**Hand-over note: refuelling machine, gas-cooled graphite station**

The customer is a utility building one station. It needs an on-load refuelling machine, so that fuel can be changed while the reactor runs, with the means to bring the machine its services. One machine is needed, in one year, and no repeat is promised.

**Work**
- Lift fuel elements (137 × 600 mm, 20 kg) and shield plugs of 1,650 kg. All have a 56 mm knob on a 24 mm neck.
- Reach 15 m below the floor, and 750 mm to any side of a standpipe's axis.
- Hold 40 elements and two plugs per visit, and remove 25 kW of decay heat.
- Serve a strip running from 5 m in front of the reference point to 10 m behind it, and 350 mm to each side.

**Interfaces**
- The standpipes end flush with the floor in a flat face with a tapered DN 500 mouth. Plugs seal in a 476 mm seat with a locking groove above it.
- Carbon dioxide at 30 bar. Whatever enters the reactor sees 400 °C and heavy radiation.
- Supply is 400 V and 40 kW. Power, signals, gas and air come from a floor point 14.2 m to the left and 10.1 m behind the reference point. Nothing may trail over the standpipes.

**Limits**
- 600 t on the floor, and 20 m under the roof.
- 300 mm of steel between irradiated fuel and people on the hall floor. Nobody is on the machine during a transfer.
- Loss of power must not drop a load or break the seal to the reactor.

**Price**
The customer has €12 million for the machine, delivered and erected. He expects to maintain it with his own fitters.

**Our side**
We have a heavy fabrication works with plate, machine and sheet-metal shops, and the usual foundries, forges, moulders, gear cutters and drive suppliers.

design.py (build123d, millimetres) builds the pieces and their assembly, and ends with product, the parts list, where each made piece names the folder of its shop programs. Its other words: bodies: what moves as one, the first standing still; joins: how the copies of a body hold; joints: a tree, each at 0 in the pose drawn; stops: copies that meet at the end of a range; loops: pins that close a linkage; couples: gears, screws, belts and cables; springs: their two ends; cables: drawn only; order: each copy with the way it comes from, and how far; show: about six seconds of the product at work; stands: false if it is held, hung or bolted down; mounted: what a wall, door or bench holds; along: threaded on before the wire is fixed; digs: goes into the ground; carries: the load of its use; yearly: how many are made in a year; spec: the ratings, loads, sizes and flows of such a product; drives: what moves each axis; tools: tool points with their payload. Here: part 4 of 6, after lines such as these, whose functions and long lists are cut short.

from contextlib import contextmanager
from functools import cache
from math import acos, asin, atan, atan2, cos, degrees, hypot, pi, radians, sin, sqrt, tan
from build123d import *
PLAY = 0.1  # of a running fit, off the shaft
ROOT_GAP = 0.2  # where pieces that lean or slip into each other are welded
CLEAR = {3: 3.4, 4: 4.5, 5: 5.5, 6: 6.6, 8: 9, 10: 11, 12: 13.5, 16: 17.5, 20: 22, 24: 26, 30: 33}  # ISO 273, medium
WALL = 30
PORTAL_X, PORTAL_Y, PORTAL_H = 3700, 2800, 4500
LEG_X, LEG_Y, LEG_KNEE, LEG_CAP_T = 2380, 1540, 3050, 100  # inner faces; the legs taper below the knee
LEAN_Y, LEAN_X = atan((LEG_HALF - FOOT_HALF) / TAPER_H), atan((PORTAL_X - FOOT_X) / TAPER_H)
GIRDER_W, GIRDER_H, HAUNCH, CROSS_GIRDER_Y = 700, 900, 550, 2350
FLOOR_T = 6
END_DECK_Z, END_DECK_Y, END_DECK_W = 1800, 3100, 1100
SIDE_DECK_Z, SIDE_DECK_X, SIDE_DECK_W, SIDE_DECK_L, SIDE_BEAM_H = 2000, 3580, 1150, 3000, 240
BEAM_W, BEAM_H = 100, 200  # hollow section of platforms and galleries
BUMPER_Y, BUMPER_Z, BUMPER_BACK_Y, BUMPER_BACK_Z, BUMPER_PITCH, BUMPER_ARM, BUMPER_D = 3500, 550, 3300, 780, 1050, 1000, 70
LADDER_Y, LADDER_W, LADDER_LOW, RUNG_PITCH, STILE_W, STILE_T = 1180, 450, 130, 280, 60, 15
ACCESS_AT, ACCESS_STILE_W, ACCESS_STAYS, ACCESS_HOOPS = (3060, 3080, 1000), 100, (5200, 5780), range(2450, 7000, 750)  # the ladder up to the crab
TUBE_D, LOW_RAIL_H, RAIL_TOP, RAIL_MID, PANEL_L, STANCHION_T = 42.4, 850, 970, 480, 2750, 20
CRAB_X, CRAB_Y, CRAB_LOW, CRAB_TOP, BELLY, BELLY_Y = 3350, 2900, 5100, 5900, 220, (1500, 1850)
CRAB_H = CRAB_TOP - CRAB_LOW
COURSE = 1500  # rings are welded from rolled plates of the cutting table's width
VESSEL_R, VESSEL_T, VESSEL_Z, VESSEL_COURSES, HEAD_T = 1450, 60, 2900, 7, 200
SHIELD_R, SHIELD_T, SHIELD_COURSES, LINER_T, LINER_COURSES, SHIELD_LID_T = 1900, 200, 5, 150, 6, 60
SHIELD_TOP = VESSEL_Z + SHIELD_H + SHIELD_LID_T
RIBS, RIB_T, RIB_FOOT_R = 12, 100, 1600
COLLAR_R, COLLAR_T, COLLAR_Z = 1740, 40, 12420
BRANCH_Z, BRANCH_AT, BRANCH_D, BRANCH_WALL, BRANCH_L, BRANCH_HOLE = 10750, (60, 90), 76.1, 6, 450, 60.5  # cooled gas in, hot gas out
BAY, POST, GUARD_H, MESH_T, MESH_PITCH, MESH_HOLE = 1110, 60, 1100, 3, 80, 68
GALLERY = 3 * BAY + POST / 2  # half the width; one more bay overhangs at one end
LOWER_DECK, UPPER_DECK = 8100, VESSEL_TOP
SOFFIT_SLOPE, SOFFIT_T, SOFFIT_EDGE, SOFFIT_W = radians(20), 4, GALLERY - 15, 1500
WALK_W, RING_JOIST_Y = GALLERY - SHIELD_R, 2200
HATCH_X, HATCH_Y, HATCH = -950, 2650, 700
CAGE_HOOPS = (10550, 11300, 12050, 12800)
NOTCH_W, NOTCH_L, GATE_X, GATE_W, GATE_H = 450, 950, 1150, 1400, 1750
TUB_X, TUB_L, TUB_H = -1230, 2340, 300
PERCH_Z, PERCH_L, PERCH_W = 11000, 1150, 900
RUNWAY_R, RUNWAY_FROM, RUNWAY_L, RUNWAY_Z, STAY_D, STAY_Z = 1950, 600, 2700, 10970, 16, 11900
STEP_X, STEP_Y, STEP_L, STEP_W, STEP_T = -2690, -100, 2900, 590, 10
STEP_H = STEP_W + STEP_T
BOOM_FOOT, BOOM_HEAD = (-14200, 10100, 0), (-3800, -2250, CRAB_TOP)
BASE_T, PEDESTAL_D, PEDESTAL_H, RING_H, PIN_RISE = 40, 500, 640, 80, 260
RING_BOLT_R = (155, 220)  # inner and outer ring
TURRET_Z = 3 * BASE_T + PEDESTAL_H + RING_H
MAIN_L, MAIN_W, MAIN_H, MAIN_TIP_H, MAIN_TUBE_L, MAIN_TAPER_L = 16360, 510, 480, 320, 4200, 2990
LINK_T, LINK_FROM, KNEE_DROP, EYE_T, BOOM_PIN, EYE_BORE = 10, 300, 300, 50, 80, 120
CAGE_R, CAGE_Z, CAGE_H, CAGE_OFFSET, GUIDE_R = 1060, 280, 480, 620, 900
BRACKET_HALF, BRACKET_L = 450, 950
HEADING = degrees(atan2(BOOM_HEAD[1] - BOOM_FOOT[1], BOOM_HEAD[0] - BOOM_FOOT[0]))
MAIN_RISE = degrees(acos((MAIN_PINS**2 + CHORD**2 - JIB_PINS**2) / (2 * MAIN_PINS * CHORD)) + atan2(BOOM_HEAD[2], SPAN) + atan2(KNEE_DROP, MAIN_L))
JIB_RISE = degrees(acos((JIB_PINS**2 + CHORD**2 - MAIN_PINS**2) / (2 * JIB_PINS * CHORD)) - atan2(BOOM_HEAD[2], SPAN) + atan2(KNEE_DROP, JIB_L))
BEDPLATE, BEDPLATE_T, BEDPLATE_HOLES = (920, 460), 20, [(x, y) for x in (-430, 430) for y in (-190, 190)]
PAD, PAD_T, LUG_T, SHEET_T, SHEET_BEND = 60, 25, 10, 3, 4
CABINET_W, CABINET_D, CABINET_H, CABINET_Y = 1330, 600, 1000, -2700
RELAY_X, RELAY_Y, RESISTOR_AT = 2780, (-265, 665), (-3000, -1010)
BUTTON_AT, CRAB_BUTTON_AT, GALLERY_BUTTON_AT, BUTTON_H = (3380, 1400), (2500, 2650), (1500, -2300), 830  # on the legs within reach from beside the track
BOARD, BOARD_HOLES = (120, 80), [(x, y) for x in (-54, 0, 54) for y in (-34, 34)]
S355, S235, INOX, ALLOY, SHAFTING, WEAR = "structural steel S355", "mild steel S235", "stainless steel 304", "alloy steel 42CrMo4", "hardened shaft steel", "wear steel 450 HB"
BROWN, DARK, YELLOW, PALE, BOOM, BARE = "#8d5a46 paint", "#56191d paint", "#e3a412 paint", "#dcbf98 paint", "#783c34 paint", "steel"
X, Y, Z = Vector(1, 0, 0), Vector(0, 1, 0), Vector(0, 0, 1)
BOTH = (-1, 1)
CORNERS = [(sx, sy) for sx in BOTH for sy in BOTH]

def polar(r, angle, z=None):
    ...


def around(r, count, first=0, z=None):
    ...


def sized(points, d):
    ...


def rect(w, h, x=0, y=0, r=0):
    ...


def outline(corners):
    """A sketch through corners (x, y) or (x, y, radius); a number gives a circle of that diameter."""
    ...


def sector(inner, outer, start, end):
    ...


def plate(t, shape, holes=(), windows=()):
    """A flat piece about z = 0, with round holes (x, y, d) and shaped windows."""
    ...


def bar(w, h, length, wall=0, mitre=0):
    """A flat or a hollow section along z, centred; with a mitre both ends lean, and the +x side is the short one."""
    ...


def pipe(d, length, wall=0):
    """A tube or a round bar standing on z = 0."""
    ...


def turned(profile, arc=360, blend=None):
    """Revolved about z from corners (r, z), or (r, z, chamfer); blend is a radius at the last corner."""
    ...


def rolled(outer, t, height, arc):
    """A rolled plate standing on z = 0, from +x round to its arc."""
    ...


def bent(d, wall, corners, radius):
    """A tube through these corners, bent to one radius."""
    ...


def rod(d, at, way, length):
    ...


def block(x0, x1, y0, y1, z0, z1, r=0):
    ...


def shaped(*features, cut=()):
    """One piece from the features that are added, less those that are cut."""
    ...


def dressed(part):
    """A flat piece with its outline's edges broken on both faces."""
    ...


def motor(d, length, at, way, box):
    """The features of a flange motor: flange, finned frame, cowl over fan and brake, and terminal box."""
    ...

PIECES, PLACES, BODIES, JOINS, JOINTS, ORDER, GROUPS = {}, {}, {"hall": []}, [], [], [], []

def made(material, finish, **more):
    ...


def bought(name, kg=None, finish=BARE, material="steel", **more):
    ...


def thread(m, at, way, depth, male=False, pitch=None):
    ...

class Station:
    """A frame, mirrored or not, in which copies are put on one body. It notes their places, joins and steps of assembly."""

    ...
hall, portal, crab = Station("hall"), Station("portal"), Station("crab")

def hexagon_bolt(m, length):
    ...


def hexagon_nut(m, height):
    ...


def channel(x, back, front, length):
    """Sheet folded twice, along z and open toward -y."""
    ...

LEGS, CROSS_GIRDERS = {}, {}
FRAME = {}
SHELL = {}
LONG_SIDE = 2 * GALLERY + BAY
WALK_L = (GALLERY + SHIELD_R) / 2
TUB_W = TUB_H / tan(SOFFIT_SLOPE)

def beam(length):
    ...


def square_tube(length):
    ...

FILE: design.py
@made(S235, YELLOW)
def make_overhang_plate():
    return dressed(plate(FLOOR_T, rect(2 * GALLERY / 3, BAY)))


@made(S235, YELLOW)
def make_notched_plate():
    return dressed(plate(FLOOR_T, rect(2 * GALLERY / 3, BAY), windows=[rect(NOTCH_W, NOTCH_L, NOTCH_W / 2, (NOTCH_L - BAY) / 2)]))


@made(S235, DARK)
def make_notch_liner():
    return bar(NOTCH_W, BEAM_H, NOTCH_L, 6)


@made(S235, YELLOW)
def make_guard_post():
    return square_tube(GUARD_H - POST)


@made(S235, YELLOW)
def make_end_guard_rail():
    return square_tube(GALLERY)


@made(S235, YELLOW)
def make_short_guard_rail():
    return square_tube(2 * BAY + POST)


@made(S235, YELLOW)
def make_side_guard_rail():
    return square_tube(LONG_SIDE / 2 - POST)


@made(S235, YELLOW)
def make_mesh_panel():
    under, w, h = Plane.XY.offset(-MESH_T / 2), BAY - POST, GUARD_H - 2 * POST
    grid = GridLocations(MESH_PITCH, MESH_PITCH, w // MESH_PITCH, h // MESH_PITCH)
    squares = [spot * Wire.make_rect(MESH_HOLE, MESH_HOLE, under) for spot in grid]
    with BuildPart() as panel:
        extrude(Face(Wire.make_rect(w, h, under), squares), MESH_T, Z)  # both faces are brushed until the edges are broken 0.3; drawn square
    return panel.part


@made(S235, BROWN)
def make_loading_guard():
    return plate(MESH_T, rect(BAY - POST, GUARD_H - 2 * POST))


@made(S235, DARK)
def make_gate_post():
    return square_tube(GATE_H - POST)


@made(S235, DARK)
def make_gate_head():
    return square_tube(GATE_W + POST)


@made(S235, YELLOW)
def make_tub_front():
    return plate(SOFFIT_T, rect(TUB_L, TUB_H))


@made(S235, YELLOW)
def make_tub_floor():
    return plate(SOFFIT_T, rect(TUB_L, round(TUB_W) - 10))


@made(S235, YELLOW)
def make_tub_side():
    return plate(SOFFIT_T, [(0, 0), (TUB_W - 12, 0), (0, (TUB_W - 12) * tan(SOFFIT_SLOPE))])

def build_gallery(kind, deck, turn, hub):
    """Gives a function that finds the floor plate under a point, and the soffit strips."""
    upper, front, low = kind == "Upper", -GALLERY - BAY, -FLOOR_T - BEAM_H
    with crab.moved((0, 0, deck), turn).aside("gallery", Z, 6200) as g:
        z, edge = -FLOOR_T - BEAM_H / 2, GALLERY - BEAM_W / 2
        sides = {(sx, sy): g.lay("Side fascia", (sx * edge, sy * (LONG_SIDE / 2 - BEAM_W) / 2 - BAY / 2, z), X, Z) for sx, sy in CORNERS}
        backs = [g.lay("End fascia", (sx * GALLERY / 2, edge, z), Y, Z, weld=sides[sx, 1]) for sx in BOTH]
        joists = [g.lay("Gallery joist", (sx * (GALLERY - BEAM_W) / 2, -edge, z), Y, Z, weld=sides[sx, -1]) for sx in BOTH]
        fronts = [g.lay("End fascia", (-GALLERY / 2, front + BEAM_W / 2, z), Y, Z, weld=sides[-1, -1]),
                  g.lay("Notched fascia" if upper else "End fascia", ((GALLERY + NOTCH_W * upper) / 2, front + BEAM_W / 2, z), Y, Z, weld=sides[1, -1])]
        if upper:
            g.lay("Notch liner", (NOTCH_W / 2, front + NOTCH_L / 2, z), X, Z, weld=fronts)
        JOINS.extend([*pair, "weld"] for pair in (backs, joists, *[(sides[sx, -1], sides[sx, 1]) for sx in BOTH], *[fronts][upper:]))
        rim = [backs, [sides[-1, -1], sides[-1, 1]], joists[::-1], [sides[1, 1], sides[1, -1]]]  # each quarter turn's beams, from its left to its right
        walks, strips, brackets = [], [], []
        for k, beams in enumerate(rim):
            s, a = g.moved(turn=90 * k), turn + 90 * k
            brackets.append((s.lay(f"{kind} side bracket", (0, 0, -FLOOR_T), Y, Z, weld=[hub(a + 90), beams[k == 1]]),
                             s.lay(f"{kind} corner bracket", (0, 0, -FLOOR_T), X + Y, Z, weld=hub(a + 45))))
        inner = [g.moved(turn=90 * k).lay("Ring joist", (0, RING_JOIST_Y, z), -Y, Z, weld=[*brackets[k], brackets[(k + 1) % 4][1]]) for k in range(4)]
        for k, (beams, (middle, corner), joist) in enumerate(zip(rim, brackets, inner)):
            s = g.moved(turn=90 * k)
            hatch = k == (0 if upper else 1)
            top, down = (0, SOFFIT_EDGE, low - SOFFIT_T / 2 * cos(SOFFIT_SLOPE)), (0, -cos(SOFFIT_SLOPE), -sin(SOFFIT_SLOPE))
            for sx, over in zip(BOTH, beams):
                strips.append(s.lay(f"{kind} hatch soffit" if hatch and sx < 0 else f"{kind} soffit", top, sx * X, down, -Z, weld=[over, middle]))
                s.lay("Corner soffit", top, sx * X, down, -Z, weld=[over, strips[-1]])
            walks.append([s.lay("Hatch plate" if hatch and n == 0 else "Walk plate", (n * WALK_L - SHIELD_R, 0, -FLOOR_T / 2), weld=[beams[n], joist, (middle, corner)[n]]) for n in (0, 1)])
            for u, v in ((X, Y), (Y, X))[:1 + upper]:
                s.lay(f"{kind} spandrel", (0, 0, -FLOOR_T / 2), u, v, weld=corner)
        overhangs = []
        for k in (-1, 0, 1):
            at, beams = Vector(k * 2 * GALLERY / 3, front + BAY / 2, -FLOOR_T / 2), [fronts[k > 0]]
            overhangs.append(g.lay("Overhang plate", at, weld=beams + [walks[2][k < 0]]))
            g.lay("Notched plate" if upper and k == 0 else "Overhang plate", at + Z * low, way=-Z, weld=beams)

        def under(x, y):
            if y < -GALLERY:
                return overhangs[round(1.49 * x / GALLERY) + 1]
            for pair in walks:
                if y > SHIELD_R and x > -SHIELD_R:
                    return pair[x > WALK_L - SHIELD_R]
                x, y = y, -x

        grid = [(i, j) for i in range(-3, 4) for j in range(-4, 4) if abs(i) == 3 or j in (-4, 3)]
        posts = dict(zip(grid, g.many("Guard post", [(i * BAY, j * BAY, (GUARD_H - POST) / 2) for i, j in grid])))
        JOINS.extend([post, under(i * BAY, j * BAY), "weld"] for (i, j), post in posts.items())
        for (i, j), post in posts.items():
            for (a, b), along in (((i + 1, j), X), ((i, j + 1), Y)):
                if (a, b) in posts:
                    name = "Loading guard" if upper and (i, j) == (0, -4) else "Mesh panel"
                    g.lay(name, ((i + a) * BAY / 2, (j + b) * BAY / 2, (GUARD_H - POST) / 2), along, Z, travel=GUARD_H, weld=[post, posts[a, b]])
        z = GUARD_H - POST / 2
        for sx in BOTH:
            for j in (-4, 3):
                gap = upper and (sx, j) == (1, -4)
                rail = g.lay("Short guard rail" if gap else "End guard rail", (2 * BAY if gap else sx * GALLERY / 2, j * BAY, z), Y, Z, weld=[posts[sx * i, j] for i in range(gap, 4)])
                for x, out in ((sx * GALLERY, sx), (BAY - POST / 2, -1))[:1 + gap]:
                    g.put("Square cap", (x + out * SHEET_T / 2, j * BAY, z), out * X, weld=rail)
            for sy, rows in zip(BOTH, (range(-3, 0), range(3))):
                g.lay("Side guard rail", (sx * 3 * BAY, sy * (LONG_SIDE / 2 - POST) / 2 - BAY / 2, z), X, Z, weld=[posts[3 * sx, j] for j in rows])
        if upper:
            legs = g.many("Gate post", [(GATE_X + x, front + 2 * POST, (GATE_H - POST) / 2) for x in (0, GATE_W)], weld=overhangs[2])
            g.lay("Gate head", (GATE_X + GATE_W / 2, front + 2 * POST, GATE_H - POST / 2), Y, Z, weld=legs)
        else:
            s = g.moved((-TUB_X, SOFFIT_EDGE, low - TUB_H))
            face = s.lay("Tub front", (0, SOFFIT_T / 2 + 1, TUB_H / 2), X, Z, Y, weld=backs[1])
            ends = [s.lay("Tub side", (sx * (TUB_L - SOFFIT_T) / 2, 1, 0), -Y, Z, -Z, weld=face) for sx in BOTH]
            s.lay("Tub floor", (0, SOFFIT_T + 1 - (round(TUB_W) - 10) / 2, -SOFFIT_T / 2), way=-Z, weld=[face, *ends])
    return (under if upper else lambda x, y: under(-x, -y)), strips


# ======== Railings, ladders and platforms

END_RAIL_L, SIDE_RAIL_L, TUBE_WALL, TUBE_BEND = 950, 2150, 3.2, 130
DUCT_D, DUCT_X, DUCT_Z, CONDUIT_AT = 114.3, (-3050, -1700), (2250, 3760), (-3160, 1070)
BENT = {  # diameter, wall, corners, radius
    "Rail loop": (TUBE_D, TUBE_WALL, [(PANEL_L - 100, RAIL_TOP), (0, RAIL_TOP), (0, RAIL_MID), (PANEL_L - 100, RAIL_MID)], TUBE_BEND),
    "End handrail": (TUBE_D, TUBE_WALL, [(0, 0), (0, LOW_RAIL_H), (END_RAIL_L, LOW_RAIL_H)], TUBE_BEND),
    "Side handrail": (TUBE_D, TUBE_WALL, [(0, 0), (0, LOW_RAIL_H), (SIDE_RAIL_L, LOW_RAIL_H)], TUBE_BEND),
    "Step hoop": (TUBE_D, TUBE_WALL, [(0, 0), (0, 1450), (480, 1450), (480, 0)], 190),
    "Duct": (DUCT_D, 5, [(DUCT_X[0], DUCT_Z[0]), (DUCT_X[0], DUCT_Z[1]), (DUCT_X[1], DUCT_Z[1])], 300)}


def stanchion(top, mid):
    return plate(STANCHION_T, [(-40, 0), (40, 0), (40, top + 40, 35), (-40, top + 40, 35)], [(0, z, TUBE_D + 0.3) for z in (mid, top)])


@made(S235, YELLOW)
def make_stanchion():
    return stanchion(RAIL_TOP, RAIL_MID)


@made(S235, YELLOW)
def make_low_stanchion():
    return stanchion(LOW_RAIL_H, LOW_RAIL_H / 2)


@made(S235, YELLOW)
def make_rail_loop():
    return bent(*BENT["Rail loop"])


@made(S235, DARK, folder="rail_loop")
def make_dark_rail_loop():
    return make_rail_loop()


@made(S235, DARK, folder="stanchion")
def make_dark_stanchion():
    return make_stanchion()


@made(S235, YELLOW)
def make_tube_cap():
    return plate(SHEET_T, TUBE_D)


@made(S235, YELLOW)
def make_square_cap():
    return plate(SHEET_T, rect(POST, POST, r=8))


@made(S235, YELLOW)
def make_bumper_cap():
    return plate(SHEET_T, BUMPER_D)


@made(S235, YELLOW)
def make_toe_board():
    return bar(100, 6, PANEL_L - 100)


@made(S235, YELLOW)
def make_end_handrail():
    return bent(*BENT["End handrail"])


@made(S235, YELLOW)
def make_end_knee_rail():
    return pipe(TUBE_D, END_RAIL_L - TUBE_D / 2, TUBE_WALL)


@made(S235, YELLOW)
def make_side_handrail():
    return bent(*BENT["Side handrail"])


@made(S235, YELLOW)
def make_side_knee_rail():
    return pipe(TUBE_D, SIDE_RAIL_L - TUBE_D / 2, TUBE_WALL)


def rail_panel(here, floor, post="Stanchion", loop="Rail loop"):
    """A looped railing with its toe board, from the origin along x."""
    with here.aside("railing", Z, 200) as s:
        posts = [s.lay(post, (x, 0, 0), Y, Z, weld=floor) for x in (450, 1500, 2550)]
        tube = s.lay(loop, (0, 0, 0), X, Z, -X, PANEL_L, weld=posts)
        s.many("Tube cap", [(PANEL_L - 100 + SHEET_T / 2, 0, z) for z in (RAIL_MID, RAIL_TOP)], X, weld=tube)
        s.lay("Toe board", (PANEL_L / 2 - 50, -43, 50), Z, Y, -Y, weld=posts)


def handrail(here, kind, length, posts, floor):
    with here.aside("handrail", Z, 200) as s:
        posts = [s.lay("Low stanchion", (length - 30 - 700 * k, 0, 0), Y, Z, weld=floor) for k in range(posts)]
        knee = s.put(f"{kind} knee rail", (TUBE_D / 2, 0, LOW_RAIL_H / 2), X, travel=length, weld=posts)
        top = s.lay(f"{kind} handrail", (0, 0, 0), X, Z, -X, length, weld=[floor, *posts])
        for tube, z in ((knee, LOW_RAIL_H / 2), (top, LOW_RAIL_H)):
            s.put("Tube cap", (length + SHEET_T / 2, 0, z), X, weld=tube)


@made(S235, YELLOW)
def make_end_deck_beam():
    return beam(2 * LEG_X)


@made(S235, YELLOW)
def make_short_joist():
    return beam((END_DECK_W - 3 * BEAM_W) / 2)


@made(S235, YELLOW)
def make_end_deck_plate():
    return plate(FLOOR_T, rect(LEG_X, END_DECK_W))


@made(S235, YELLOW)
def make_side_deck_beam():
    half = LEG_Y + (LEG_KNEE - SIDE_DECK_Z + FLOOR_T + SIDE_BEAM_H / 2) * tan(LEAN_Y) - ROOT_GAP
    return bar(SIDE_BEAM_H, BEAM_W, 2 * half, 6, LEAN_Y)


@made(S235, YELLOW)
def make_side_deck_plate():
    return dressed(plate(FLOOR_T, rect(SIDE_DECK_W, SIDE_DECK_L)))


@made(S235, YELLOW)
def make_ladder_stile():
    top, loop = SIDE_DECK_Z + LOW_RAIL_H, 220
    return dressed(plate(STILE_T, [(0, LADDER_LOW), (STILE_W, LADDER_LOW), (STILE_W, top, 120), (-loop, top, 120), (-loop, SIDE_DECK_Z), (45 - loop, SIDE_DECK_Z), (45 - loop, top - 45, 75), (0, top - 45, 75)]))


@made(S235, YELLOW)
def make_rung():
    return pipe(30, LADDER_W)


@made(S235, YELLOW)
def make_tall_stile():
    return bar(STILE_T, STILE_W, UPPER_DECK - LOWER_DECK)


@made(S235, YELLOW)
def make_portal_stile():
    return bar(STILE_T, ACCESS_STILE_W, CRAB_TOP + GUARD_H - ACCESS_AT[2])  # hangs on the crab behind the portal, and so always meets its landing


@made(S235, YELLOW)
def make_ladder_stay():
    return bar(STILE_T, STILE_W, ACCESS_AT[1] - ACCESS_STILE_W / 2 - CRAB_Y)


@made(S235, YELLOW)
def make_crab_stile():
    return bar(STILE_T, STILE_W, LOWER_DECK + GUARD_H - CRAB_TOP)


@made(S235, YELLOW)
def make_cage_hoop():
    return plate(20, 780, [(0, 0, 680)], [rect(LADDER_W + 2 * STILE_T, 400, y=-300)])


@made(S235, YELLOW)
def make_cage_strap():
    return bar(6, 50, CAGE_HOOPS[-1] - CAGE_HOOPS[0])


@made(S235, YELLOW)
def make_bumper_bar():
    return pipe(BUMPER_D, PORTAL_X - SHEET_T, 4)


@made(S235, YELLOW)
def make_bumper_back():
    return square_tube(5 * BUMPER_PITCH + 100)


BUMPER_SLANT = Vector(0, BUMPER_Y - BUMPER_BACK_Y, BUMPER_Z - BUMPER_BACK_Z)


@made(S235, YELLOW)
def make_bumper_rung():
    return plate(20, [(0, -22), (BUMPER_SLANT.length, -22), (BUMPER_SLANT.length, 22), (0, 22)], [(BUMPER_SLANT.length, 0, BUMPER_D + 2 * ROOT_GAP)], [rect(POST, POST)])


@made(S235, YELLOW)
def make_bumper_arm():
    slant = degrees(atan2(BUMPER_SLANT.Z, BUMPER_SLANT.Y))
    return plate(20, rect(BUMPER_ARM + 70, 140, (70 - BUMPER_ARM) / 2, r=30), windows=[Rot(0, 0, slant) * outline(rect(POST + 2 * ROOT_GAP, POST + 2 * ROOT_GAP))])


@made(S235, YELLOW)
def make_perch_beam():
    return beam(PERCH_L + 150)


@made(S235, DARK)
def make_perch_plate():
    return plate(FLOOR_T, rect(PERCH_L, PERCH_W))


@made(S235, YELLOW)
def make_runway():
    return bar(BEAM_W, 140, RUNWAY_L, 8)


@made(S235, DARK)
def make_runway_arm():
    return beam(900)


RIB_LEAN = atan((COLLAR_R - 5 - RIB_FOOT_R) / (COLLAR_Z - SHIELD_TOP))
STAY_ENDS = (  # on a rib's edge and on the runway's side: the point, and the way that the face looks
    (Vector(polar(RIB_FOOT_R + (STAY_Z - SHIELD_TOP) * tan(RIB_LEAN), -75, STAY_Z)), Vector(polar(cos(RIB_LEAN), -75, -sin(RIB_LEAN)))),
    (Vector(RUNWAY_FROM + 2100, BEAM_W / 2 - RUNWAY_R, RUNWAY_Z + 30).rotate(Axis.Z, -45), Y.rotate(Axis.Z, -45)))
STAY = Plane(STAY_ENDS[0][0], z_dir=STAY_ENDS[1][0] - STAY_ENDS[0][0])


@made(S355, DARK)
def make_runway_stay():
    with BuildPart() as stay:
        Cylinder(STAY_D / 2, 2 * RUNWAY_L)
        for at, out in STAY_ENDS:
            split(bisect_by=Plane(STAY.to_local_coords(at), z_dir=STAY.to_local_coords(STAY.origin + out)), keep=Keep.TOP)
    return stay.part


@made(S235, BROWN)
def make_step_plate():
    return plate(STEP_T, rect(STEP_W, STEP_L))


@made(S235, DARK)
def make_step_hoop():
    return bent(*BENT["Step hoop"])


DECKS = {}


def build_portal_decks():
    for side in BOTH:
        s = portal.moved(turn=90 - 90 * side)
        legs = [LEGS[sx * side, side] for sx in BOTH]
        z, pitch = END_DECK_Z - FLOOR_T - BEAM_H / 2, (END_DECK_W - BEAM_W) / 2
        with s.aside("end deck", Y, 1500) as d:
            beams = [d.lay("End deck beam", (0, END_DECK_Y - BEAM_W / 2 - k * pitch, z), Y, Z, weld=[leg["end deck"] for leg in legs if k]) for k in range(3)]
            d.many("Short joist", [(sx * (LEG_X - 400), END_DECK_Y - BEAM_W / 2 - pitch / 2, z) for sx in BOTH], Y, way=Z, travel=300, weld=beams[:2])
            floors = [d.lay("End deck plate", (sx * LEG_X / 2, END_DECK_Y - END_DECK_W / 2, END_DECK_Z - FLOOR_T / 2), weld=beams) for sx in BOTH]
            for sx, floor in zip(BOTH, floors):
                handrail(d.moved((sx * (LEG_X - 250), END_DECK_Y - 50, END_DECK_Z), -90), "End", END_RAIL_L, 1, floor)
        DECKS["end", side], DECKS["end beam", side] = floors, beams[0]
        with s.aside("bumper", Y, 1500) as b:
            back, slant = Vector(0, BUMPER_BACK_Y, BUMPER_BACK_Z), BUMPER_SLANT.normalized()
            rail = b.put("Bumper back", back, X, slant)
            for sx, leg in zip(BOTH, legs):
                b.lay("Bumper arm", back + sx * (LEG_X - 10) * X, Y, Z, sx * X, 600, weld=[rail, leg["fork"]])
            rungs = b.many("Bumper rung", [back + (k - 2.5) * BUMPER_PITCH * X for k in range(6)], X, slant, slant, weld=rail)
            left = b.put("Bumper bar", back + BUMPER_SLANT, -X, way=slant, weld=rungs[:3])
            right = b.put("Bumper bar", back + BUMPER_SLANT, X, way=slant, weld=[left, *rungs[3:]])
            for sx, tube in zip(BOTH, (left, right)):
                b.put("Bumper cap", back + BUMPER_SLANT + sx * (PORTAL_X - SHEET_T / 2) * X, sx * X, weld=tube)
                b.put("Trip edge", back + BUMPER_SLANT, sx * X, Y, Y, glue=tube)
        with portal.moved(sx=side).aside("side deck", X, 1500) as d:
            beams = [d.lay("Side deck beam", (x, 0, SIDE_DECK_Z - FLOOR_T - SIDE_BEAM_H / 2), Z, X, weld=[LEGS[side, sy]["side deck"] for sy in BOTH])
                     for x in (SIDE_DECK_X - BEAM_W / 2, SIDE_DECK_X - SIDE_DECK_W + BEAM_W / 2)]
            floor = d.lay("Side deck plate", (SIDE_DECK_X - SIDE_DECK_W / 2, 0, SIDE_DECK_Z - FLOOR_T / 2), weld=beams)
            for y in RELAY_Y:
                stand(Station(d.body, steps=d.steps), "Relay cubicle", (side * RELAY_X, y, SIDE_DECK_Z), 90 * side, floor)
            if side < 0:
                hang(Station(d.body, steps=d.steps), "Braking resistor", (*RESISTOR_AT, SIDE_DECK_Z), Z, Y, floor)
            handrail(d.moved((SIDE_DECK_X - 50, SIDE_RAIL_L - SIDE_DECK_L / 2, SIDE_DECK_Z), -90), "Side", SIDE_RAIL_L, 3, floor)
            stiles = [d.lay("Ladder stile", (SIDE_DECK_X, LADDER_Y + sy * (LADDER_W + STILE_T) / 2, 0), X, Z, weld=[beams[0], floor]) for sy in BOTH]
            d.many("Rung", [(SIDE_DECK_X + STILE_W / 2, LADDER_Y - LADDER_W / 2, SIDE_DECK_Z - k * RUNG_PITCH) for k in range(1, 7)], Y, way=X, weld=stiles)


def build_crab_railings():
    x, y = CRAB_X - 50, CRAB_Y - 50
    for sy in BOTH:
        for sx in BOTH:
            rail_panel(crab.moved((sx * (PANEL_L - 90) + 100, sy * y, CRAB_TOP), sx=-sx, sy=-sy), FRAME["end top", sy])
    for sx, sy in CORNERS[1:]:  # the boom's head stands at the fourth corner
        rail_panel(crab.moved((sx * x, sy * (PANEL_L + 50), CRAB_TOP), 90, -sy, sx), FRAME["side top", sx])


def build_upper_gallery():
    with crab.moved((0, 0, PERCH_Z), -45).aside("perch", X, 1500) as s:
        inner = VESSEL_R + 200
        floor = s.lay("Perch plate", (inner + PERCH_L / 2, 0, -FLOOR_T / 2))
        beams = s.many("Perch beam", [(inner + PERCH_L / 2 - 75, y, -FLOOR_T - BEAM_H / 2) for y in ((RIB_T + BEAM_W) / 2, (PERCH_W - BEAM_W) / 2, (BEAM_W - PERCH_W) / 2)], X, Y, -Z, weld=floor)
        JOINS.append([beams[0], SHELL["ribs"][-2], "weld"])
        s.many("Short joist", [(inner + x, (RIB_T - PERCH_W) / 4 + BEAM_W / 2, -FLOOR_T - BEAM_H / 2) for x in (130, PERCH_L - 130)], Y, X, -Z, 300, weld=[floor, *beams[::2]])
        for sy in BOTH:
            handrail(s.moved((inner + PERCH_L - 50, sy * (PERCH_W / 2 - 50), 0), 180), "End", END_RAIL_L, 1, floor)
    arm = crab.moved(turn=-105).lay("Runway arm", (VESSEL_R + 500, (RIB_T + BEAM_W) / 2, RUNWAY_Z + 70 + BEAM_H / 2), Y, Z, X, weld=SHELL["ribs"][-4])
    DECKS["runway"] = crab.moved(turn=-45).lay("Runway", (RUNWAY_FROM + RUNWAY_L / 2, -RUNWAY_R, RUNWAY_Z), Y, Z, -Z, weld=arm)
    crab.put("Runway stay", STAY.origin, STAY.z_dir, STAY.x_dir, X, weld=[SHELL["ribs"][-3], DECKS["runway"]])
    DECKS["upper"], DECKS["soffit"] = build_gallery("Upper", UPPER_DECK, 0, SHELL["collar"])
    s = crab.moved((HATCH_X, HATCH_Y, 0))
    with s.aside("ladder", Z, 7000) as d:
        stiles = d.many("Tall stile", [(sx * (LADDER_W + STILE_T) / 2, -290, (LOWER_DECK + UPPER_DECK) / 2) for sx in BOTH])
        JOINS.extend([stile, DECKS["lower"](HATCH_X + sx * LADDER_W / 2, HATCH_Y), "weld"] for sx, stile in zip(BOTH, stiles))
        d.many("Rung", [(-LADDER_W / 2, -290, z) for z in range(LOWER_DECK + RUNG_PITCH, UPPER_DECK, RUNG_PITCH)], X, way=Y, weld=stiles)
    hoops = s.many("Cage hoop", [(0, 0, z) for z in CAGE_HOOPS], way=Y, travel=300, weld=stiles)
    for a in (20, 90, 160):
        s.moved(turn=a).lay("Cage strap", (393, 0, (CAGE_HOOPS[0] + CAGE_HOOPS[-1]) / 2), way=X, weld=hoops)
    sides = [crab.lay("Step plate", (STEP_X + sx * (STEP_W / 2 - 30), STEP_Y, UPPER_DECK + STEP_W / 2), Z, Y, weld=[DECKS["upper"](STEP_X, y) for y in (0, 1200)]) for sx in BOTH]
    step = crab.lay("Step plate", (STEP_X, STEP_Y, UPPER_DECK + STEP_H - STEP_T / 2), weld=sides)
    rail_panel(crab.moved((STEP_X - 140, PANEL_L / 2 - 100, UPPER_DECK + STEP_H), -90), step, "Dark stanchion", "Dark rail loop")
    crab.many("Step hoop", [(x, 500, UPPER_DECK + STEP_H) for x in (STEP_X - 60, STEP_X + 240)], X, Y, Z, weld=step)


def ladder(here, stile, low, deck, way):
    """Its stiles go on above the deck as handholds."""
    with here.aside("ladder", way, 1000) as s:
        stiles = s.many(stile, [(sx * (LADDER_W + STILE_T) / 2, 0, (low + deck + GUARD_H) / 2) for sx in BOTH])
        s.many("Rung", [(-LADDER_W / 2, 0, z) for z in range(deck - 20, low + 100, -RUNG_PITCH)], X, way=Y, weld=stiles)
    return stiles


def build_access():
    x, y, low = ACCESS_AT
    stiles, cage = ladder(crab.moved((x, y, 0)), "Portal stile", low, CRAB_TOP, Y), crab.moved((x, y + 290, 0))
    for sx, stile in zip(BOTH, stiles):
        at = [(x + sx * (LADDER_W + STILE_T) / 2, (y - ACCESS_STILE_W / 2 + CRAB_Y) / 2, z) for z in ACCESS_STAYS]
        crab.many("Ladder stay", at, Y, way=sx * X, weld=[stile, FRAME["end plate", 1, 1]])
    hoops = cage.many("Cage hoop", [(0, 0, z) for z in ACCESS_HOOPS], way=Y, travel=300, weld=stiles)
    for a in range(0, 181, 45):
        for k in (0, 3):
            cage.moved(turn=a).lay("Cage strap", (393, 0, (ACCESS_HOOPS[k] + ACCESS_HOOPS[k + 3]) / 2), way=X, weld=hoops[k:k + 4])
    lower, upper = crab.moved((HATCH_Y, -HATCH_X, 0), 90), crab.moved((HATCH_X, HATCH_Y, 0))
    JOINS.extend([stile, FRAME["side top", 1], "weld"] for stile in ladder(lower.moved((0, -290, 0)), "Crab stile", CRAB_TOP, LOWER_DECK, [Z * 3400, -Y * 2000]))
    for here, deck, kind, way in ((lower, LOWER_DECK, "lower", [Z * 1300, -Y * 2000]), (upper, UPPER_DECK, "upper", Z)):
        with here.aside("hatch cover", way, 300) as s:
            cover = s.lay("Hatch cover", (0, 0, deck + SOFFIT_T / 2), rests=DECKS[kind](here.origin.X, here.origin.Y))
            s.lay("Hatch rim", (0, 0, deck - FLOOR_T / 2), way=-Z, weld=cover)


# ======== Auxiliaries: bought units, bolted to bedplates or to pads that are welded on

PAD_PITCH = {"Camera": 200, "Junction boxes": 1100, "Isolator box": 760, "Lamp": 900, "Valve manifold": 1700, "Air set": 800, "Stop button": 150, "Chain hoist": 340, "Cable tray": 1600, "Local panel": 880, "Lead reel": 320, "Service connector": 380, "Braking resistor": 480}
COOLER_AT, COOLER_FEET = (-1870, -2350), around(765, 3, 30)


@made(S235, DARK)
def make_bedplate():
    return plate(BEDPLATE_T, rect(*BEDPLATE), sized(BEDPLATE_HOLES, 12))


@made(S235, BROWN)
def make_pad():
    return shaped(bar(PAD, PAD, PAD_T), cut=[rod(12, (0, 0, -PAD_T), Z, 2 * PAD_T)])


@made(S235, DARK)
def make_cooler_bed():
    corners = [(x + dx, y + dy) for k, (x, y) in enumerate(COOLER_FEET) for dx, dy in (polar(70, 30 + 120 * k + turn) for turn in (-60, 60))]
    return plate(BEDPLATE_T, corners, sized(COOLER_FEET, 12))  # it bridges two joists and a bracket


def on_bedplate(*features, cut=()):
    return shaped(Pos(0, 0, LUG_T / 2) * plate(LUG_T, rect(*BEDPLATE), sized(BEDPLATE_HOLES, CLEAR[12])), *features, cut=cut)


def on_pads(name, *features, cut=()):
    pitch = PAD_PITCH[name]
    return shaped(Pos(0, 0, LUG_T / 2) * plate(LUG_T, rect(pitch + 50, 50), [(sx * pitch / 2, 0, CLEAR[12]) for sx in BOTH]), *features, cut=cut)


def stand(s, name, at, turn, floor):
    here = s.moved(at, turn)
    here.lay("Bedplate", (0, 0, BEDPLATE_T / 2), weld=floor)
    here.put(name, (0, 0, BEDPLATE_T))
    here.many("Bolt M12x25", [(x, y, BEDPLATE_T + LUG_T) for x, y in BEDPLATE_HOLES])


def hang(s, name, at, out, along, wall, way=None):
    at, out, along = Vector(at), Vector(out), Vector(along)
    pads = [at + along * sx * PAD_PITCH[name] / 2 for sx in BOTH]
    for pad, on in zip(s.many("Pad", [p + out * PAD_T / 2 for p in pads], out, along, way), wall if isinstance(wall, list) else [wall] * 2):
        JOINS.append([pad, on, "weld"])
    s.put(name, at + out * PAD_T, out, along, way)
    s.many("Bolt M12x25", [p + out * (PAD_T + LUG_T) for p in pads], out, along, travel=30)


def cubicle(depth, height):
    """Its two doors, with handles and louvres, face -y."""
    front = -depth / 2
    return on_bedplate(block(-400, 400, front, -front, 5, height), *[block(x - 188, x + 188, front - 12, front + 1, 110, height - 25) for x in (-194, 194)],
                       *[block(x - 10, x + 10, front - 40, front, height / 2 - 70, height / 2 + 70) for x in (-40, 40)],
                       *[block(x - 120, x + 120, front - 22, front, z, z + 18) for x in (-194, 194) for z in range(180, 400, 45)])


@bought("switchgear cubicle 800 x 600 x 1750, 400 V, with fused feeders and inverters", 260, PALE)
def make_drive_cubicle():
    return cubicle(600, 1750)


@bought("relay cubicle 800 x 500 x 1400, 24 V interlocks", 170, "#ecdcc4 paint")
def make_relay_cubicle():
    return cubicle(500, 1400)


@bought("twin braking resistor 2 x 2 kW 800 V in a louvred case, with thermal cut-out", 25, DARK)
def make_braking_resistor():
    return on_pads("Braking resistor", block(-200, 200, -150, 150, 5, 620), *[block(-170, 170, 149, 170, z, z + 35) for z in range(60, 600, 95)])


@bought("incomer cubicle 800 x 450 x 950, 400 V 125 A, breakers, contactors and inverters on a rack that draws out behind an end door", 190, DARK)
def make_incomer_cubicle():
    return on_bedplate(block(-400, 400, -225, 225, 5, 950), block(399, 412, -210, 210, 110, 925), block(400, 440, 160, 180, 450, 590))


@bought("terminal chest 800 x 450 x 950, 400 V 125 A, with lift-off lid", 120, DARK)
def make_terminal_chest():
    return on_bedplate(block(-400, 400, -225, 225, 5, 930), block(-405, 405, -230, 230, 910, 950))


@bought("instrument cubicle 800 x 500 x 2450: gas gauges, radiation monitor and vent valve", 330, BROWN)
def make_instrument_cubicle():
    return shaped(cubicle(500, 2450), block(-150, 350, -150, 150, 2440, 2750, 20), rod(40, (150, 140, 2620), Y, 160), rod(420, (150, 280, 2620), Y, 30),
                  *[rod(130, (x, 240, z), Y, 50) for x in (-220, 0, 220) for z in (1800, 2150)], cut=[rod(120, (150 + a, 280, 2620 + b), Y, 30) for a, b in around(120, 5)])


@bought("gas valve panel, carbon dioxide and air, PN 40, with blowdown filter and a safety valve set to 33 bar that blows into it", 240, PALE)
def make_gas_panel():
    rows = range(250, 1300, 240)
    return on_bedplate(block(60, 390, -200, 200, 5, 1300), rod(70, (-350, 0, 5), Z, 1250), *[rod(50, (-350, 0, z), X, 420) for z in rows],
                       *[block(-220, -100, -60, 60, z - 60, z + 60) for z in rows], *[rod(30, (-160, 0, z), -Y, 150) for z in rows], *[rod(170, (-160, -140, z), -Y, 25) for z in rows])


@bought("hydraulic power pack 160 bar 5 l/min, 2.2 kW 400 V, with relief and reversing valves, round tank", 210, BROWN)
def make_power_pack():
    hoops = [(390 - 20 * (k % 4 > 1), 30 + 100 * ((k + 1) // 2)) for k in range(16)]
    return on_bedplate(turned([(0, 5), (390, 5), *hoops[1:], (250, 900), (0, 900)]))


@bought("canned gas blower 0.5 kg/s, PN 40, steel casing with weld ends, 5.5 kW 400 V", 480, BOOM)
def make_blower():
    return on_bedplate(block(-380, 380, -200, 200, 5, 1300), rod(560, (-330, 0, 1550), X, 240), rod(260, (-400, 0, 1550), X, 100), block(-100, 300, -100, 100, 1290, 1420),
                       *motor(340, 560, (-95, 0, 1550), X, Z), rod(80, (330, -235, 200), Z, 2030), rod(200, (-210, 0, 1620), -Y, 340))


@bought("gas filter column DN 65 PN 40", 300, DARK)
def make_gas_filter():
    return on_bedplate(rod(380, (0, 0, 5), Z, 1300), block(-220, 220, -200, 200, 1290, 1780, 20))


@bought("shell-and-tube gas cooler 1400 x 1600, PN 40, 30 kW", 2100, "stainless steel", "stainless steel")
def make_gas_cooler():
    shell = turned([(0, 0), (790, 0), (790, LUG_T), (690, LUG_T), (690, 900), (740, 900), (740, 1120), (690, 1120), (690, 1400), (705, 1400), (705, 1560, 30), (0, 1600)])
    return shaped(shell, cut=[rod(CLEAR[12], (*p, 0), Z, LUG_T) for p in COOLER_FEET])


@bought("radiation-hard centring camera with lamp, 24 V", 4, "stainless steel")
def make_camera():
    return on_pads("Camera", pipe(110, 320), pipe(70, 380))


@bought("three junction boxes on a rail, IP65, with keyed sockets", 25, PALE)
def make_junction_boxes():
    boxes = ((-490, -130), (-40, 190), (270, 490))
    return on_pads("Junction boxes", *[block(a, b, -130, 130, 5, 130, 10) for a, b in boxes], *[rod(50, ((a + b) / 2, 0, 120), Z, 20) for a, b in boxes])


@bought("isolator box 680 x 480 x 280, 400 V 63 A, with four cable glands", 35, PALE)
def make_isolator_box():
    return on_pads("Isolator box", block(-340, 340, -240, 240, 5, 260), block(-325, 325, -225, 225, 250, 275), block(-30, 70, -15, 15, 270, 305),
                   *[rod(40, (x, -235, 90), -Y, 55) for x in range(-180, 181, 120)])


@bought("local control panel 800 x 480 x 150, with emergency stop", 25, BROWN)
def make_local_panel():
    return on_pads("Local panel", block(-400, 400, -455, 25, 5, 150, 8))


@bought("fluorescent batten 1400, 2 x 40 W 230 V, on a bracket", 6, "white plastic")
def make_lamp():
    return on_pads("Lamp", block(-150, 150, -20, 20, 5, 110), block(-700, 700, -65, 65, 90, 170, 25))


@bought("manifold of four motorised gas valves DN 80 PN 40: fill, equalise, vent and purge", 160, YELLOW)
def make_valve_manifold():
    xs = range(-600, 601, 400)
    return on_pads("Valve manifold", rod(130, (-800, 0, 240), X, 1600), *[block(x - 40, x + 40, -20, 20, 5, 200) for x in xs],
                   *[Plane((x, 0, 240), X, Y).location * plate(200, around(185, 4)) for x in xs], *[rod(110, (x, -150, 240), Y, 300) for x in xs])


@bought("compressed-air service set: five filters and regulator, 10 bar", 20, PALE)
def make_air_set():
    return on_pads("Air set", block(-350, 350, -60, 60, 5, 40), *[rod(100, (x, 0, 30), Z, 190) for x in range(-280, 281, 140)], block(-70, 340, -55, 55, 210, 380, 10))


@bought("emergency stop station, 40 mm head, 2 NC", 0.4, "#c0281e plastic", "PC")
def make_stop_button():
    return on_pads("Stop button", block(-34, 34, -34, 34, 5, 63, 4), pipe(24, 85), rod(40, (0, 0, 80), Z, 18))


@bought("two-channel safety edge 40 x 30 x 3600, self-adhesive, yellow", 2.5, "#e3a412 plastic", "rubber EPDM")
def make_trip_edge():
    return shaped(block(20, BUMPER_D / 2 + 30, -20, 20, 50, 3650, 8), cut=[pipe(BUMPER_D, 3700)])


@bought("hand chain hoist 250 kg", 12, DARK)
def make_chain_hoist():
    return on_pads("Chain hoist", block(-25, 25, -20, 20, 5, 250), rod(230, (0, -80, 330), Y, 160), rod(22, (60, 0, 400), Z, 800))


@bought("cable tray 240 x 80 x 1700 with cleats", 14, PALE)
def make_cable_tray():
    return on_pads("Cable tray", block(-760, 760, -120, 120, 5, 80), cut=[block(x - 175, x + 175, -105, 105, 15, 80) for x in (-570, -190, 190, 570)])


@made(S235, PALE)
def make_duct():
    return bent(*BENT["Duct"])


@made(S235, PALE)
def make_duct_band():
    return plate(12, sector(DUCT_D / 2, DUCT_D / 2 + 15, 0, 180))


@bought("ribbed rubber grommet for the end of a 114.3 x 5 tube, gripping a 25 cable", 0.2, "black rubber", "rubber")
def make_duct_grommet():
    return turned([(12.6, -18), (53, -18, 2), (53, 0), (DUCT_D / 2, 0), (DUCT_D / 2, 5, 2), (12.6, 5)])


def sign(w, h):
    return plate(3, rect(w, h, r=10))


@made(INOX, "stainless steel")
def make_portal_sign():
    return sign(1080, 440)


@made(INOX, "stainless steel")
def make_crab_sign():
    return sign(640, 280)


@made(INOX, "stainless steel")
def make_bracket_sign():
    return sign(380, 160)


@made(INOX, "stainless steel")
def make_rating_plate():
    return rolled(VESSEL_R + 3, 3, 380, 20)


# The cooling loop: vessel, filter, blower, cooler, blower, vessel; all welded
PIPE_Z, PIPE_PADS = LOWER_DECK + PAD + BRANCH_D / 2, ((700, -3130), (2100, -1000), (2100, 1600))
BRANCH_TIPS = [polar(VESSEL_R + BRANCH_L, a, BRANCH_Z) for a in BRANCH_AT]
PIPE_RUNS = {
    "Return pipe": [BRANCH_TIPS[1], (0, 2150, BRANCH_Z), (-900, 2150, BRANCH_Z), (-2330, 640, BRANCH_Z - 300), (-2330, 640, LOWER_DECK + 1800)],
    "Cooler inlet pipe": [(x, y, LOWER_DECK + 550) for x, y in ((-2330, -760), (-2330, -1050), (COOLER_AT[0], -1380), (COOLER_AT[0], COOLER_AT[1] + 690))],
    "Cooler outlet pipe": [(x, y, PIPE_Z) for x, y in ((COOLER_AT[0] + 690, COOLER_AT[1]), (-750, COOLER_AT[1]), (-100, -3130), (2100, -3130), (2100, -1200))],
    "Blower pipe": [(x, y, PIPE_Z) for x, y in ((2100, -1200), (2100, 2700), (980, 2700))],
    "Supply pipe": [BRANCH_TIPS[0], polar(2600, BRANCH_AT[0], BRANCH_Z), (270, 2935, BRANCH_Z), (270, 2935, LOWER_DECK + 2250)]}
BENT.update({name: (BRANCH_D, BRANCH_WALL, [tuple(Vector(p) - Vector(run[0])) for p in run], 200) for name, run in PIPE_RUNS.items()})


@made(S355, DARK)
def make_return_pipe():
    return bent(*BENT["Return pipe"])


@made(S355, DARK)
def make_cooler_inlet_pipe():
    return bent(*BENT["Cooler inlet pipe"])


@made(S355, DARK)
def make_cooler_outlet_pipe():
    return bent(*BENT["Cooler outlet pipe"])


@made(S355, DARK)
def make_blower_pipe():
    return bent(*BENT["Blower pipe"])


@made(S355, DARK)
def make_supply_pipe():
    return bent(*BENT["Supply pipe"])


def fit_cooling_pipes():
    pads = [crab.put("Pad", (*at, LOWER_DECK + PAD / 2), X, way=Z, weld=DECKS["lower"](*at)) for at in PIPE_PADS]
    crab.put("Pipe stub", (-2330, 0, LOWER_DECK + 750), Y, way=[-X * 350, Z * 4000], weld=["Gas filter-1", "Blower-1"])
    ends = (["Pipe stub-2", "Gas filter-1"], ["Blower-1", "Gas cooler-1"], ["Gas cooler-1", pads[0]], ["Cooler outlet pipe-1", *pads[1:], "Blower-2"], ["Blower-2", "Pipe stub-1"])
    for (name, run), others, aside in zip(PIPE_RUNS.items(), ends, (0, -700, 100, 100, 0)):
        crab.put(name, run[0], way=[X * aside, Z * 6000] if aside else Z, travel=6000, weld=others)


# ======== Control cabinet: two folded bays, with the travel inverters and the stop circuit

PLINTH_T, FRAME_T, DOOR_T, RACK_Y, RACK_PITCH, RACK_HOLES, BOARD_AT = 10, 8, 2, 200, 380, (330, 690), (380, 500)
WRAPPER_H = CABINET_H - PLINTH_T - SHEET_T
DOOR_W, DOOR_H = CABINET_W - 40, WRAPPER_H - 30
DOOR_SCREWS = [(sx * (DOOR_W / 2 - 15), sy * (DOOR_H / 2 - 15)) for sx, sy in CORNERS]
KNOBS, EARTH_AT, EARTH_L = {-1: (230, -300), 1: (530, -300)}, (-500, 250), 25


@made(S235, DARK)
def make_cabinet_plinth():
    return plate(PLINTH_T, rect(CABINET_W, CABINET_D))


@made("steel DC01", PALE)
def make_cabinet_wrapper():
    return channel(CABINET_W / 2, CABINET_D / 2, FRAME_T - CABINET_D / 2, WRAPPER_H)


@made("steel DC01", PALE)
def make_cabinet_roof():
    return plate(SHEET_T, rect(CABINET_W, CABINET_D, r=5), [(k * RACK_PITCH, RACK_Y - 100, 64) for k in (-1, 0, 1)])


@made(S235, PALE)
def make_cabinet_frame():
    return plate(FRAME_T, rect(CABINET_W, WRAPPER_H), sized(DOOR_SCREWS, 6), [rect(DOOR_W - 60, DOOR_H - 60, r=10)])


@made(S235, PALE)
def make_cabinet_door():
    return plate(DOOR_T, rect(DOOR_W, DOOR_H, r=8), sized([*KNOBS.values(), *DOOR_SCREWS], CLEAR[6]))  # drilled for either bay's knob; a screw blanks the other hole


@bought("mushroom knob 63, stud M6", 0.05, "black plastic", "bakelite", threads=[thread(6, (0, 0, 0), -Z, 10, True)])
def make_door_knob():
    return turned([(0, -10), (3, -10), (3, 0), (12, 0), (12, 20), (31.5, 26), (31.5, 38, 5), (0, 38)])


@bought("ISO7040 M6")
def make_knob_nut():
    return shaped(hexagon_nut(6, 5.2), turned([(3, 5.2), (4.7, 5.2), (4, 7), (3, 7)]))


@bought("weld-on earth stud M8 x 25, with nut and toothed washer", 0.016)
def make_earth_stud():
    return shaped(pipe(8, EARTH_L), pipe(14, 6), Pos(0, 0, 9) * plate(6.5, around(7.5, 6)))


@made(S235, PALE)
def make_mounting_plate():
    holes = [(k * RACK_PITCH, z, 6) for k in (-1, 0, 1) for z in RACK_HOLES] + [(BOARD_AT[0] + x, BOARD_AT[1] + y, 3) for x, y in BOARD_HOLES]
    return plate(FRAME_T, rect(1200, 850, y=425 + PLINTH_T), holes)


def rack_unit(width, depth):
    half = (RACK_HOLES[1] - RACK_HOLES[0]) / 2
    return shaped(Pos(0, 0, 1) * plate(2, rect(width, 2 * half + 30), [(0, sy * half, CLEAR[6]) for sy in BOTH]), block(-width / 2, width / 2, 25 - half, half - 25, 1, depth))


@bought("frequency inverter 4 kW 400 V 9.5 A, 14 A peak, with brake output", 4.5, "dark grey plastic", "PC")
def make_inverter():
    return rack_unit(150, 190)


@bought("pair of safety contactors 400 V 63 A, 24 V coils, with fuses", 4, "grey plastic", "PC")
def make_contactor_pair():
    return rack_unit(180, 150)


@bought("power supply 400 V to 24 V 40 A with fused, protected buffer battery", 7, "aluminium", "aluminium")
def make_power_supply():
    return rack_unit(200, 160)


@bought("sequence controller with resolver, load cell and switch inputs, 24 V", 3, "grey plastic", "PC")
def make_controller():
    return rack_unit(240, 140)


@made("FR4", "green")
def make_stop_board():
    return shaped(Pos(0, 0, 0.8) * plate(1.6, rect(*BOARD), sized(BOARD_HOLES, 3.2)))


STANDOFF_M = 3  # both threads, major diameter
STANDOFF_PITCH = 0.5  # thread pitch
STANDOFF_L = 10  # length of the hexagon, the height that it gives
STANDOFF_STUD = 6  # stud length
STANDOFF_AF = 5.5  # width across flats
STANDOFF_DEPTH = 6  # female thread depth


@bought("male-female hexagon standoff M3 x 10 + 6, 5.5 across flats, brass", 0.00223, "brass", "brass", threads=[thread(3, (0, 0, -0.75), -Z, 5.25, True), thread(3, (0, 0, STANDOFF_L), -Z, STANDOFF_DEPTH)])
def make_board_standoff():
    up, down = (Align.CENTER, Align.CENTER, Align.MIN), (Align.CENTER, Align.CENTER, Align.MAX)
    with BuildPart() as standoff:
        Cylinder(0.59 * STANDOFF_AF, STANDOFF_L, align=up)
        chamfer(standoff.edges().filter_by(GeomType.CIRCLE), 0.08 * STANDOFF_AF)  # turned ends, which cut the hexagon's corners
        with BuildSketch():
            RegularPolygon(STANDOFF_AF / 2, 6, major_radius=False, rotation=30)
        extrude(amount=STANDOFF_L, mode=Mode.INTERSECT)
        with Locations((0, 0, STANDOFF_L)):
            Cylinder(STANDOFF_M / 2, STANDOFF_DEPTH, align=down, mode=Mode.SUBTRACT)  # female thread, at its major diameter
        Cylinder(STANDOFF_M / 2 - 0.65 * STANDOFF_PITCH, 1.5 * STANDOFF_PITCH, align=down)  # undercut
        with Locations((0, 0, -1.5 * STANDOFF_PITCH)):
            Cylinder(STANDOFF_M / 2, STANDOFF_STUD - 1.5 * STANDOFF_PITCH, align=down)  # stud
        chamfer(standoff.edges().group_by(Axis.Z)[0], 0.6 * STANDOFF_PITCH)
    return standoff.part


@bought("ISO7045 M3x6")
def make_board_screw():
    return turned([(0, -6), (1.5, -6), (1.5, 0), (2.8, 0), (2.8, 2.4, 1), (0, 2.4)])


@bought("rubber grommet, hole 64, bore 50, for 3 mm sheet", 0.03, "black rubber", "rubber")
def make_grommet():
    return turned([(25, -5), (38, -5), (38, -1.5), (32, -1.5), (32, 1.5), (38, 1.5), (38, 5), (25, 5)])


def cabinet_bay(sx):
    return portal.moved((sx * (CABINET_W / 2 + 5), CABINET_Y, END_DECK_Z))

def build_cabinet():
    for sx, units in zip(BOTH, (("Contactor pair", "Inverter", "Inverter"), ("Power supply", "Controller"))):
        with cabinet_bay(sx).aside("cabinet", -Y, 1200) as s:
            middle, face = PLINTH_T + WRAPPER_H / 2, -CABINET_D / 2
            plinth = s.lay("Cabinet plinth", (0, 0, PLINTH_T / 2), weld=DECKS["end", -1][sx < 0])
            rack = s.lay("Mounting plate", (0, RACK_Y + FRAME_T / 2, 0), X, Z, weld=plinth)
            s.put("Earth stud", (EARTH_AT[0], RACK_Y, EARTH_AT[1]), -Y, weld=rack)
            wrapper = s.lay("Cabinet wrapper", (0, 0, middle), weld=plinth)
            frame = s.lay("Cabinet frame", (0, face + FRAME_T / 2, middle), X, Z, -Y, weld=[plinth, wrapper])
            s.lay("Cabinet roof", (0, 0, CABINET_H - SHEET_T / 2), weld=[wrapper, frame])
            s.many("Grommet", [(k * RACK_PITCH, RACK_Y - 100, CABINET_H - SHEET_T / 2) for k in (-1, 0, 1)])
            for k, name in enumerate(units, -1):
                s.put(name, (k * RACK_PITCH, RACK_Y, sum(RACK_HOLES) / 2), -Y, travel=700)
                s.many("Bolt M6x10", [(k * RACK_PITCH, RACK_Y - 2, z) for z in RACK_HOLES], -Y, travel=700)
            if sx > 0:
                spots = [Vector(BOARD_AT[0] + x, RACK_Y, BOARD_AT[1] + y) for x, y in BOARD_HOLES]
                s.many("Board standoff", spots, -Y, travel=700)
                s.put("Stop board", (BOARD_AT[0], RACK_Y - STANDOFF_L, BOARD_AT[1]), -Y, travel=700)
                s.many("Board screw", [p - Y * (STANDOFF_L + 1.6) for p in spots], -Y, travel=700)
            with s.aside("door", -Y, 300) as d:
                door = d.put("Cabinet door", (0, face - DOOR_T / 2, middle), -Y)
                d.put("Earth stud", (EARTH_AT[0], face, EARTH_AT[1]), Y, weld=door)
                for bay, (a, b) in KNOBS.items():
                    d.put("Door knob" if bay == sx else "Bolt M6x10", (a, face - DOOR_T, middle + b), -Y)
                    d.put("Knob nut", (a, face, middle + b), Y)
            s.many("Bolt M6x10", [(a, face - DOOR_T, middle + b) for a, b in DOOR_SCREWS], -Y)


CRAB_UNITS = (("Gas panel", -1800, -2540, 0), ("Terminal chest", -500, -2540, 0), ("Incomer cubicle", 430, -2540, 0), ("Power pack", -2840, 2340, 90))
LOWER_UNITS = (("Drive cubicle", -2450, 3800, 90), ("Drive cubicle", -2450, 2500, -90), ("Drive cubicle", -2450, 1570, -90), ("Gas filter", -2330, 640, -90),
               ("Blower", -2330, -380, -90), ("Drive cubicle", 600, -2500, 90), ("Blower", 600, 2700, 180))
UPPER_UNITS = (("Drive cubicle", -2300, -2700, 0), ("Drive cubicle", 150, -3000, 0), ("Instrument cubicle", -2000, -1100, 90), ("Drive cubicle", -2060, 300, 90))


def build_lower_gallery():
    for name, x, y, turn in CRAB_UNITS:
        stand(crab, name, (x, y, CRAB_TOP), turn, FRAME["side top" if turn else "end top", -1])
    floor, _ = build_gallery("Lower", LOWER_DECK, 180, SHELL["shield", (LOWER_DECK - VESSEL_Z) // COURSE])
    DECKS["lower"] = floor
    for name, x, y, turn in LOWER_UNITS:
        stand(crab, name, (x, y, LOWER_DECK), turn, floor(x, y))
    s = crab.moved((*COOLER_AT, LOWER_DECK))
    s.lay("Cooler bed", (0, 0, BEDPLATE_T / 2), weld=floor(*COOLER_AT))
    s.put("Gas cooler", (0, 0, BEDPLATE_T), travel=1100)
    s.many("Bolt M12x25", [(*p, BEDPLATE_T + LUG_T) for p in COOLER_FEET])
    fit_cooling_pipes()
    hang(crab, "Local panel", (2780, POST - GALLERY, LOWER_DECK + GUARD_H - POST / 2), Y, -X, "End guard rail-2")


def leg_face(z):
    """How far out the leaning face of a leg lies at this height."""
    return PORTAL_Y - (LEG_KNEE - z) * tan(LEAN_Y) + WALL / 2 * (1 / cos(LEAN_Y) - 1)


def fit_auxiliaries():
    for name, x, y, turn in UPPER_UNITS:
        stand(crab, name, (x, y, UPPER_DECK), turn, DECKS["upper"](x, y))
    girder, web = -CROSS_GIRDER_Y - GIRDER_W / 2, FRAME["end webs", -1][1]
    hang(portal, "Junction boxes", (-1750, girder, 4200), -Y, X, CROSS_GIRDERS[-1][1][-1, -1])
    hang(crab, "Junction boxes", (-1950, -CRAB_Y, 5320), -Y, X, web)
    hang(crab, "Cable tray", (-1750, -CRAB_Y, 5720), -Y, X, web)
    for name, sx, sy, x, z in (("Isolator box", -1, -1, 2980, 1950), *[("Stop button", *corner, *BUTTON_AT) for corner in CORNERS]):
        hang(portal, name, (sx * x, sy * leg_face(z), z), (0, sy * cos(LEAN_Y), -sin(LEAN_Y)), X, LEGS[sx, sy]["low front"])
    for at, floor in (((*CRAB_BUTTON_AT, CRAB_TOP), FRAME["end top", 1]), ((*GALLERY_BUTTON_AT, UPPER_DECK), DECKS["upper"](*GALLERY_BUTTON_AT))):
        s = crab.moved(at)
        hang(s, "Stop button", (STANCHION_T / 2, 0, BUTTON_H), X, Z, s.lay("Stanchion", (0, 0, 0), Y, Z, weld=floor))
    duct = portal.lay("Duct", (0, -PORTAL_Y - DUCT_D / 2, 0), X, Z, -Y, weld=LEGS[-1, -1]["front"])
    for along, spots in ((Z, [(DUCT_X[0], z) for z in range(2450, 3400, 300)]), (X, [(x, DUCT_Z[1]) for x in range(-2650, -1800, 400)])):
        portal.many("Duct band", [(x, -PORTAL_Y - DUCT_D / 2, z) for x, z in spots], along, along.cross(Y), -Y, weld=duct)
    x, z = CONDUIT_AT
    portal.put("Pipe stub", (x, -leg_face(z) - BRANCH_D / 2 / cos(LEAN_Y), z), (0, -sin(LEAN_Y), cos(LEAN_Y)), way=-Y, weld=LEGS[-1, -1]["low front"])
    for x, z, out in zip(DUCT_X, DUCT_Z, (-Z, X)):
        portal.put("Duct grommet", (x, -PORTAL_Y - DUCT_D / 2, z), out, way=[out * 25, -Y * 400], press=duct)
    portal.lay("Portal sign", (0, girder - 1.5, 4030), X, Z, -Y, weld=[CROSS_GIRDERS[-1][1][end, -1] for end in BOTH])
    crab.lay("Crab sign", (-CRAB_X - 1.5, 150, 5400), Y, Z, -X, weld=FRAME["side webs", -1][1, 1])
    hang(portal, "Air set", (400, girder + 150, PORTAL_H), Z, X, CROSS_GIRDERS[-1][0], -Y)
    hang(portal, "Valve manifold", (-1300, BEAM_W / 2 - END_DECK_Y, END_DECK_Z - FLOOR_T - BEAM_H), -Z, X, DECKS["end beam", -1])
    hang(crab.moved(turn=-45), "Chain hoist", (RUNWAY_FROM + 1900, -RUNWAY_R, RUNWAY_Z - 70), -Z, X, DECKS["runway"])
    for k in range(4):
        out, y = Vector(0, sin(SOFFIT_SLOPE), -cos(SOFFIT_SLOPE)), 2200
        at = Vector(0, y, UPPER_DECK - FLOOR_T - BEAM_H - SOFFIT_T / 2 * cos(SOFFIT_SLOPE) - (SOFFIT_EDGE - y) * tan(SOFFIT_SLOPE)) + out * SOFFIT_T / 2
        hang(crab.moved(turn=90 * k), "Lamp", at, out, X, DECKS["soffit"][2 * k:2 * k + 2])


# ======== Service boom: two unpowered links between a swivel on the floor and a swivel on the crab

SERVICES = ((-130, 45, "black rubber"), (-65, 30, "#d9c7b0 plastic"), (0, 50, "#56191d plastic"), (68, 30, "#d9c7b0 plastic"), (130, 40, "#56191d plastic"))  # power, signals, gas, air, blowdown
CLEAT_Z, MAIN_CLEATS, JIB_CLEATS = 55, range(2400, 12900, 2050), range(1300, 10000, 1700)
ANCHORS = around(420, 6)
MAIN_JOINT = LINK_FROM + 3 * MAIN_TUBE_L
MAIN_LEAN = atan((MAIN_H - MAIN_TIP_H) / 2 / MAIN_TAPER_L)
EYE_GAP, CONNECTOR_X, SERVICE_Z = 5, 600, (75, 150, 225, 300, 375)

foot = hall.moved(BOOM_FOOT, HEADING)
head = crab.moved(BOOM_HEAD, HEADING)
foot_turret, head_turret = foot.moved((0, 0, TURRET_Z), body="foot turret"), head.moved((0, 0, TURRET_Z), body="head turret")
main = foot_turret.moved((0, 0, PIN_RISE), rise=MAIN_RISE, body="main link")
jib = head_turret.moved((0, 0, PIN_RISE), 180, rise=JIB_RISE, body="jib link")


@made(S355, BOOM)
def make_foot_plate():
    return plate(BASE_T, 1000, [(0, 0, 100), *sized(ANCHORS, CLEAR[24])])


@bought("foundation anchor 24 x 400 with hexagon head, grouted in", 0.27)
def make_anchor_bolt():
    return hexagon_bolt(24, BASE_T)  # drawn down to the floor


@made(S355, BOOM)
def make_bracket_top():
    return plate(BASE_T, rect(BRACKET_L + 100, 2 * BRACKET_HALF + 100, r=60), [(0, 0, 100)])


@made(S355, BOOM)
def make_bracket_gusset():
    return plate(WALL, [(0, 0), (0, 50 - CRAB_H), (80, 50 - CRAB_H), (BRACKET_L, -40), (BRACKET_L, 0)])


@made(S355, DARK)
def make_pedestal():
    return pipe(PEDESTAL_D, PEDESTAL_H, 15)


@made(S355, DARK)
def make_pedestal_flange():
    return plate(BASE_T, PEDESTAL_D + 40, [(0, 0, 240), *sized(around(RING_BOLT_R[0], 6), 16)])


SLEWING_RING = "sealed four-point slewing ring 260 x 500 x 80, without teeth"


@bought(SLEWING_RING, 26)
def make_slewing_ring_inner():
    return shaped(Pos(0, 0, 30) * plate(60, 374, [(0, 0, 260), *sized(around(RING_BOLT_R[0], 6), CLEAR[16])]))


@bought(SLEWING_RING, 46, threads=[thread(16, p, -Z, 70) for p in around(RING_BOLT_R[1], 6, z=RING_H)])
def make_slewing_ring_outer():
    return shaped(Pos(0, 0, RING_H - 35) * plate(70, PEDESTAL_D, [(0, 0, 374 + PLAY), *sized(around(RING_BOLT_R[1], 6), 16)]))


def cage_floor(offset):
    return dressed(plate(10, sector(0, CAGE_R, 0, 180), [(offset, 0, PEDESTAL_D + ROOT_GAP)]))


@made(S235, DARK)
def make_foot_cage_floor():
    return cage_floor(0)


@made(S235, DARK)
def make_head_cage_floor():
    return cage_floor(CAGE_OFFSET)


@made(S235, DARK)
def make_cable_guide():
    return rolled(GUIDE_R, 5, CAGE_H - 60, 120)


@made(S235, BOOM)
def make_cage_rim():
    return plate(10, sector(CAGE_R - 45, CAGE_R, 0, 120))


@made(S235, BOOM)
def make_cage_post():
    return bar(12, 70, CAGE_H)


@bought("service connector: 400 V 125 A inlet, 64-pole signal inlet, gas and air couplings", 30, PALE)
def make_service_connector():
    return on_pads("Service connector", block(-110, 110, -150, 150, 5, 420, 8), *[rod(70, (-100, 0, z), -X, 70) for z in SERVICE_Z])
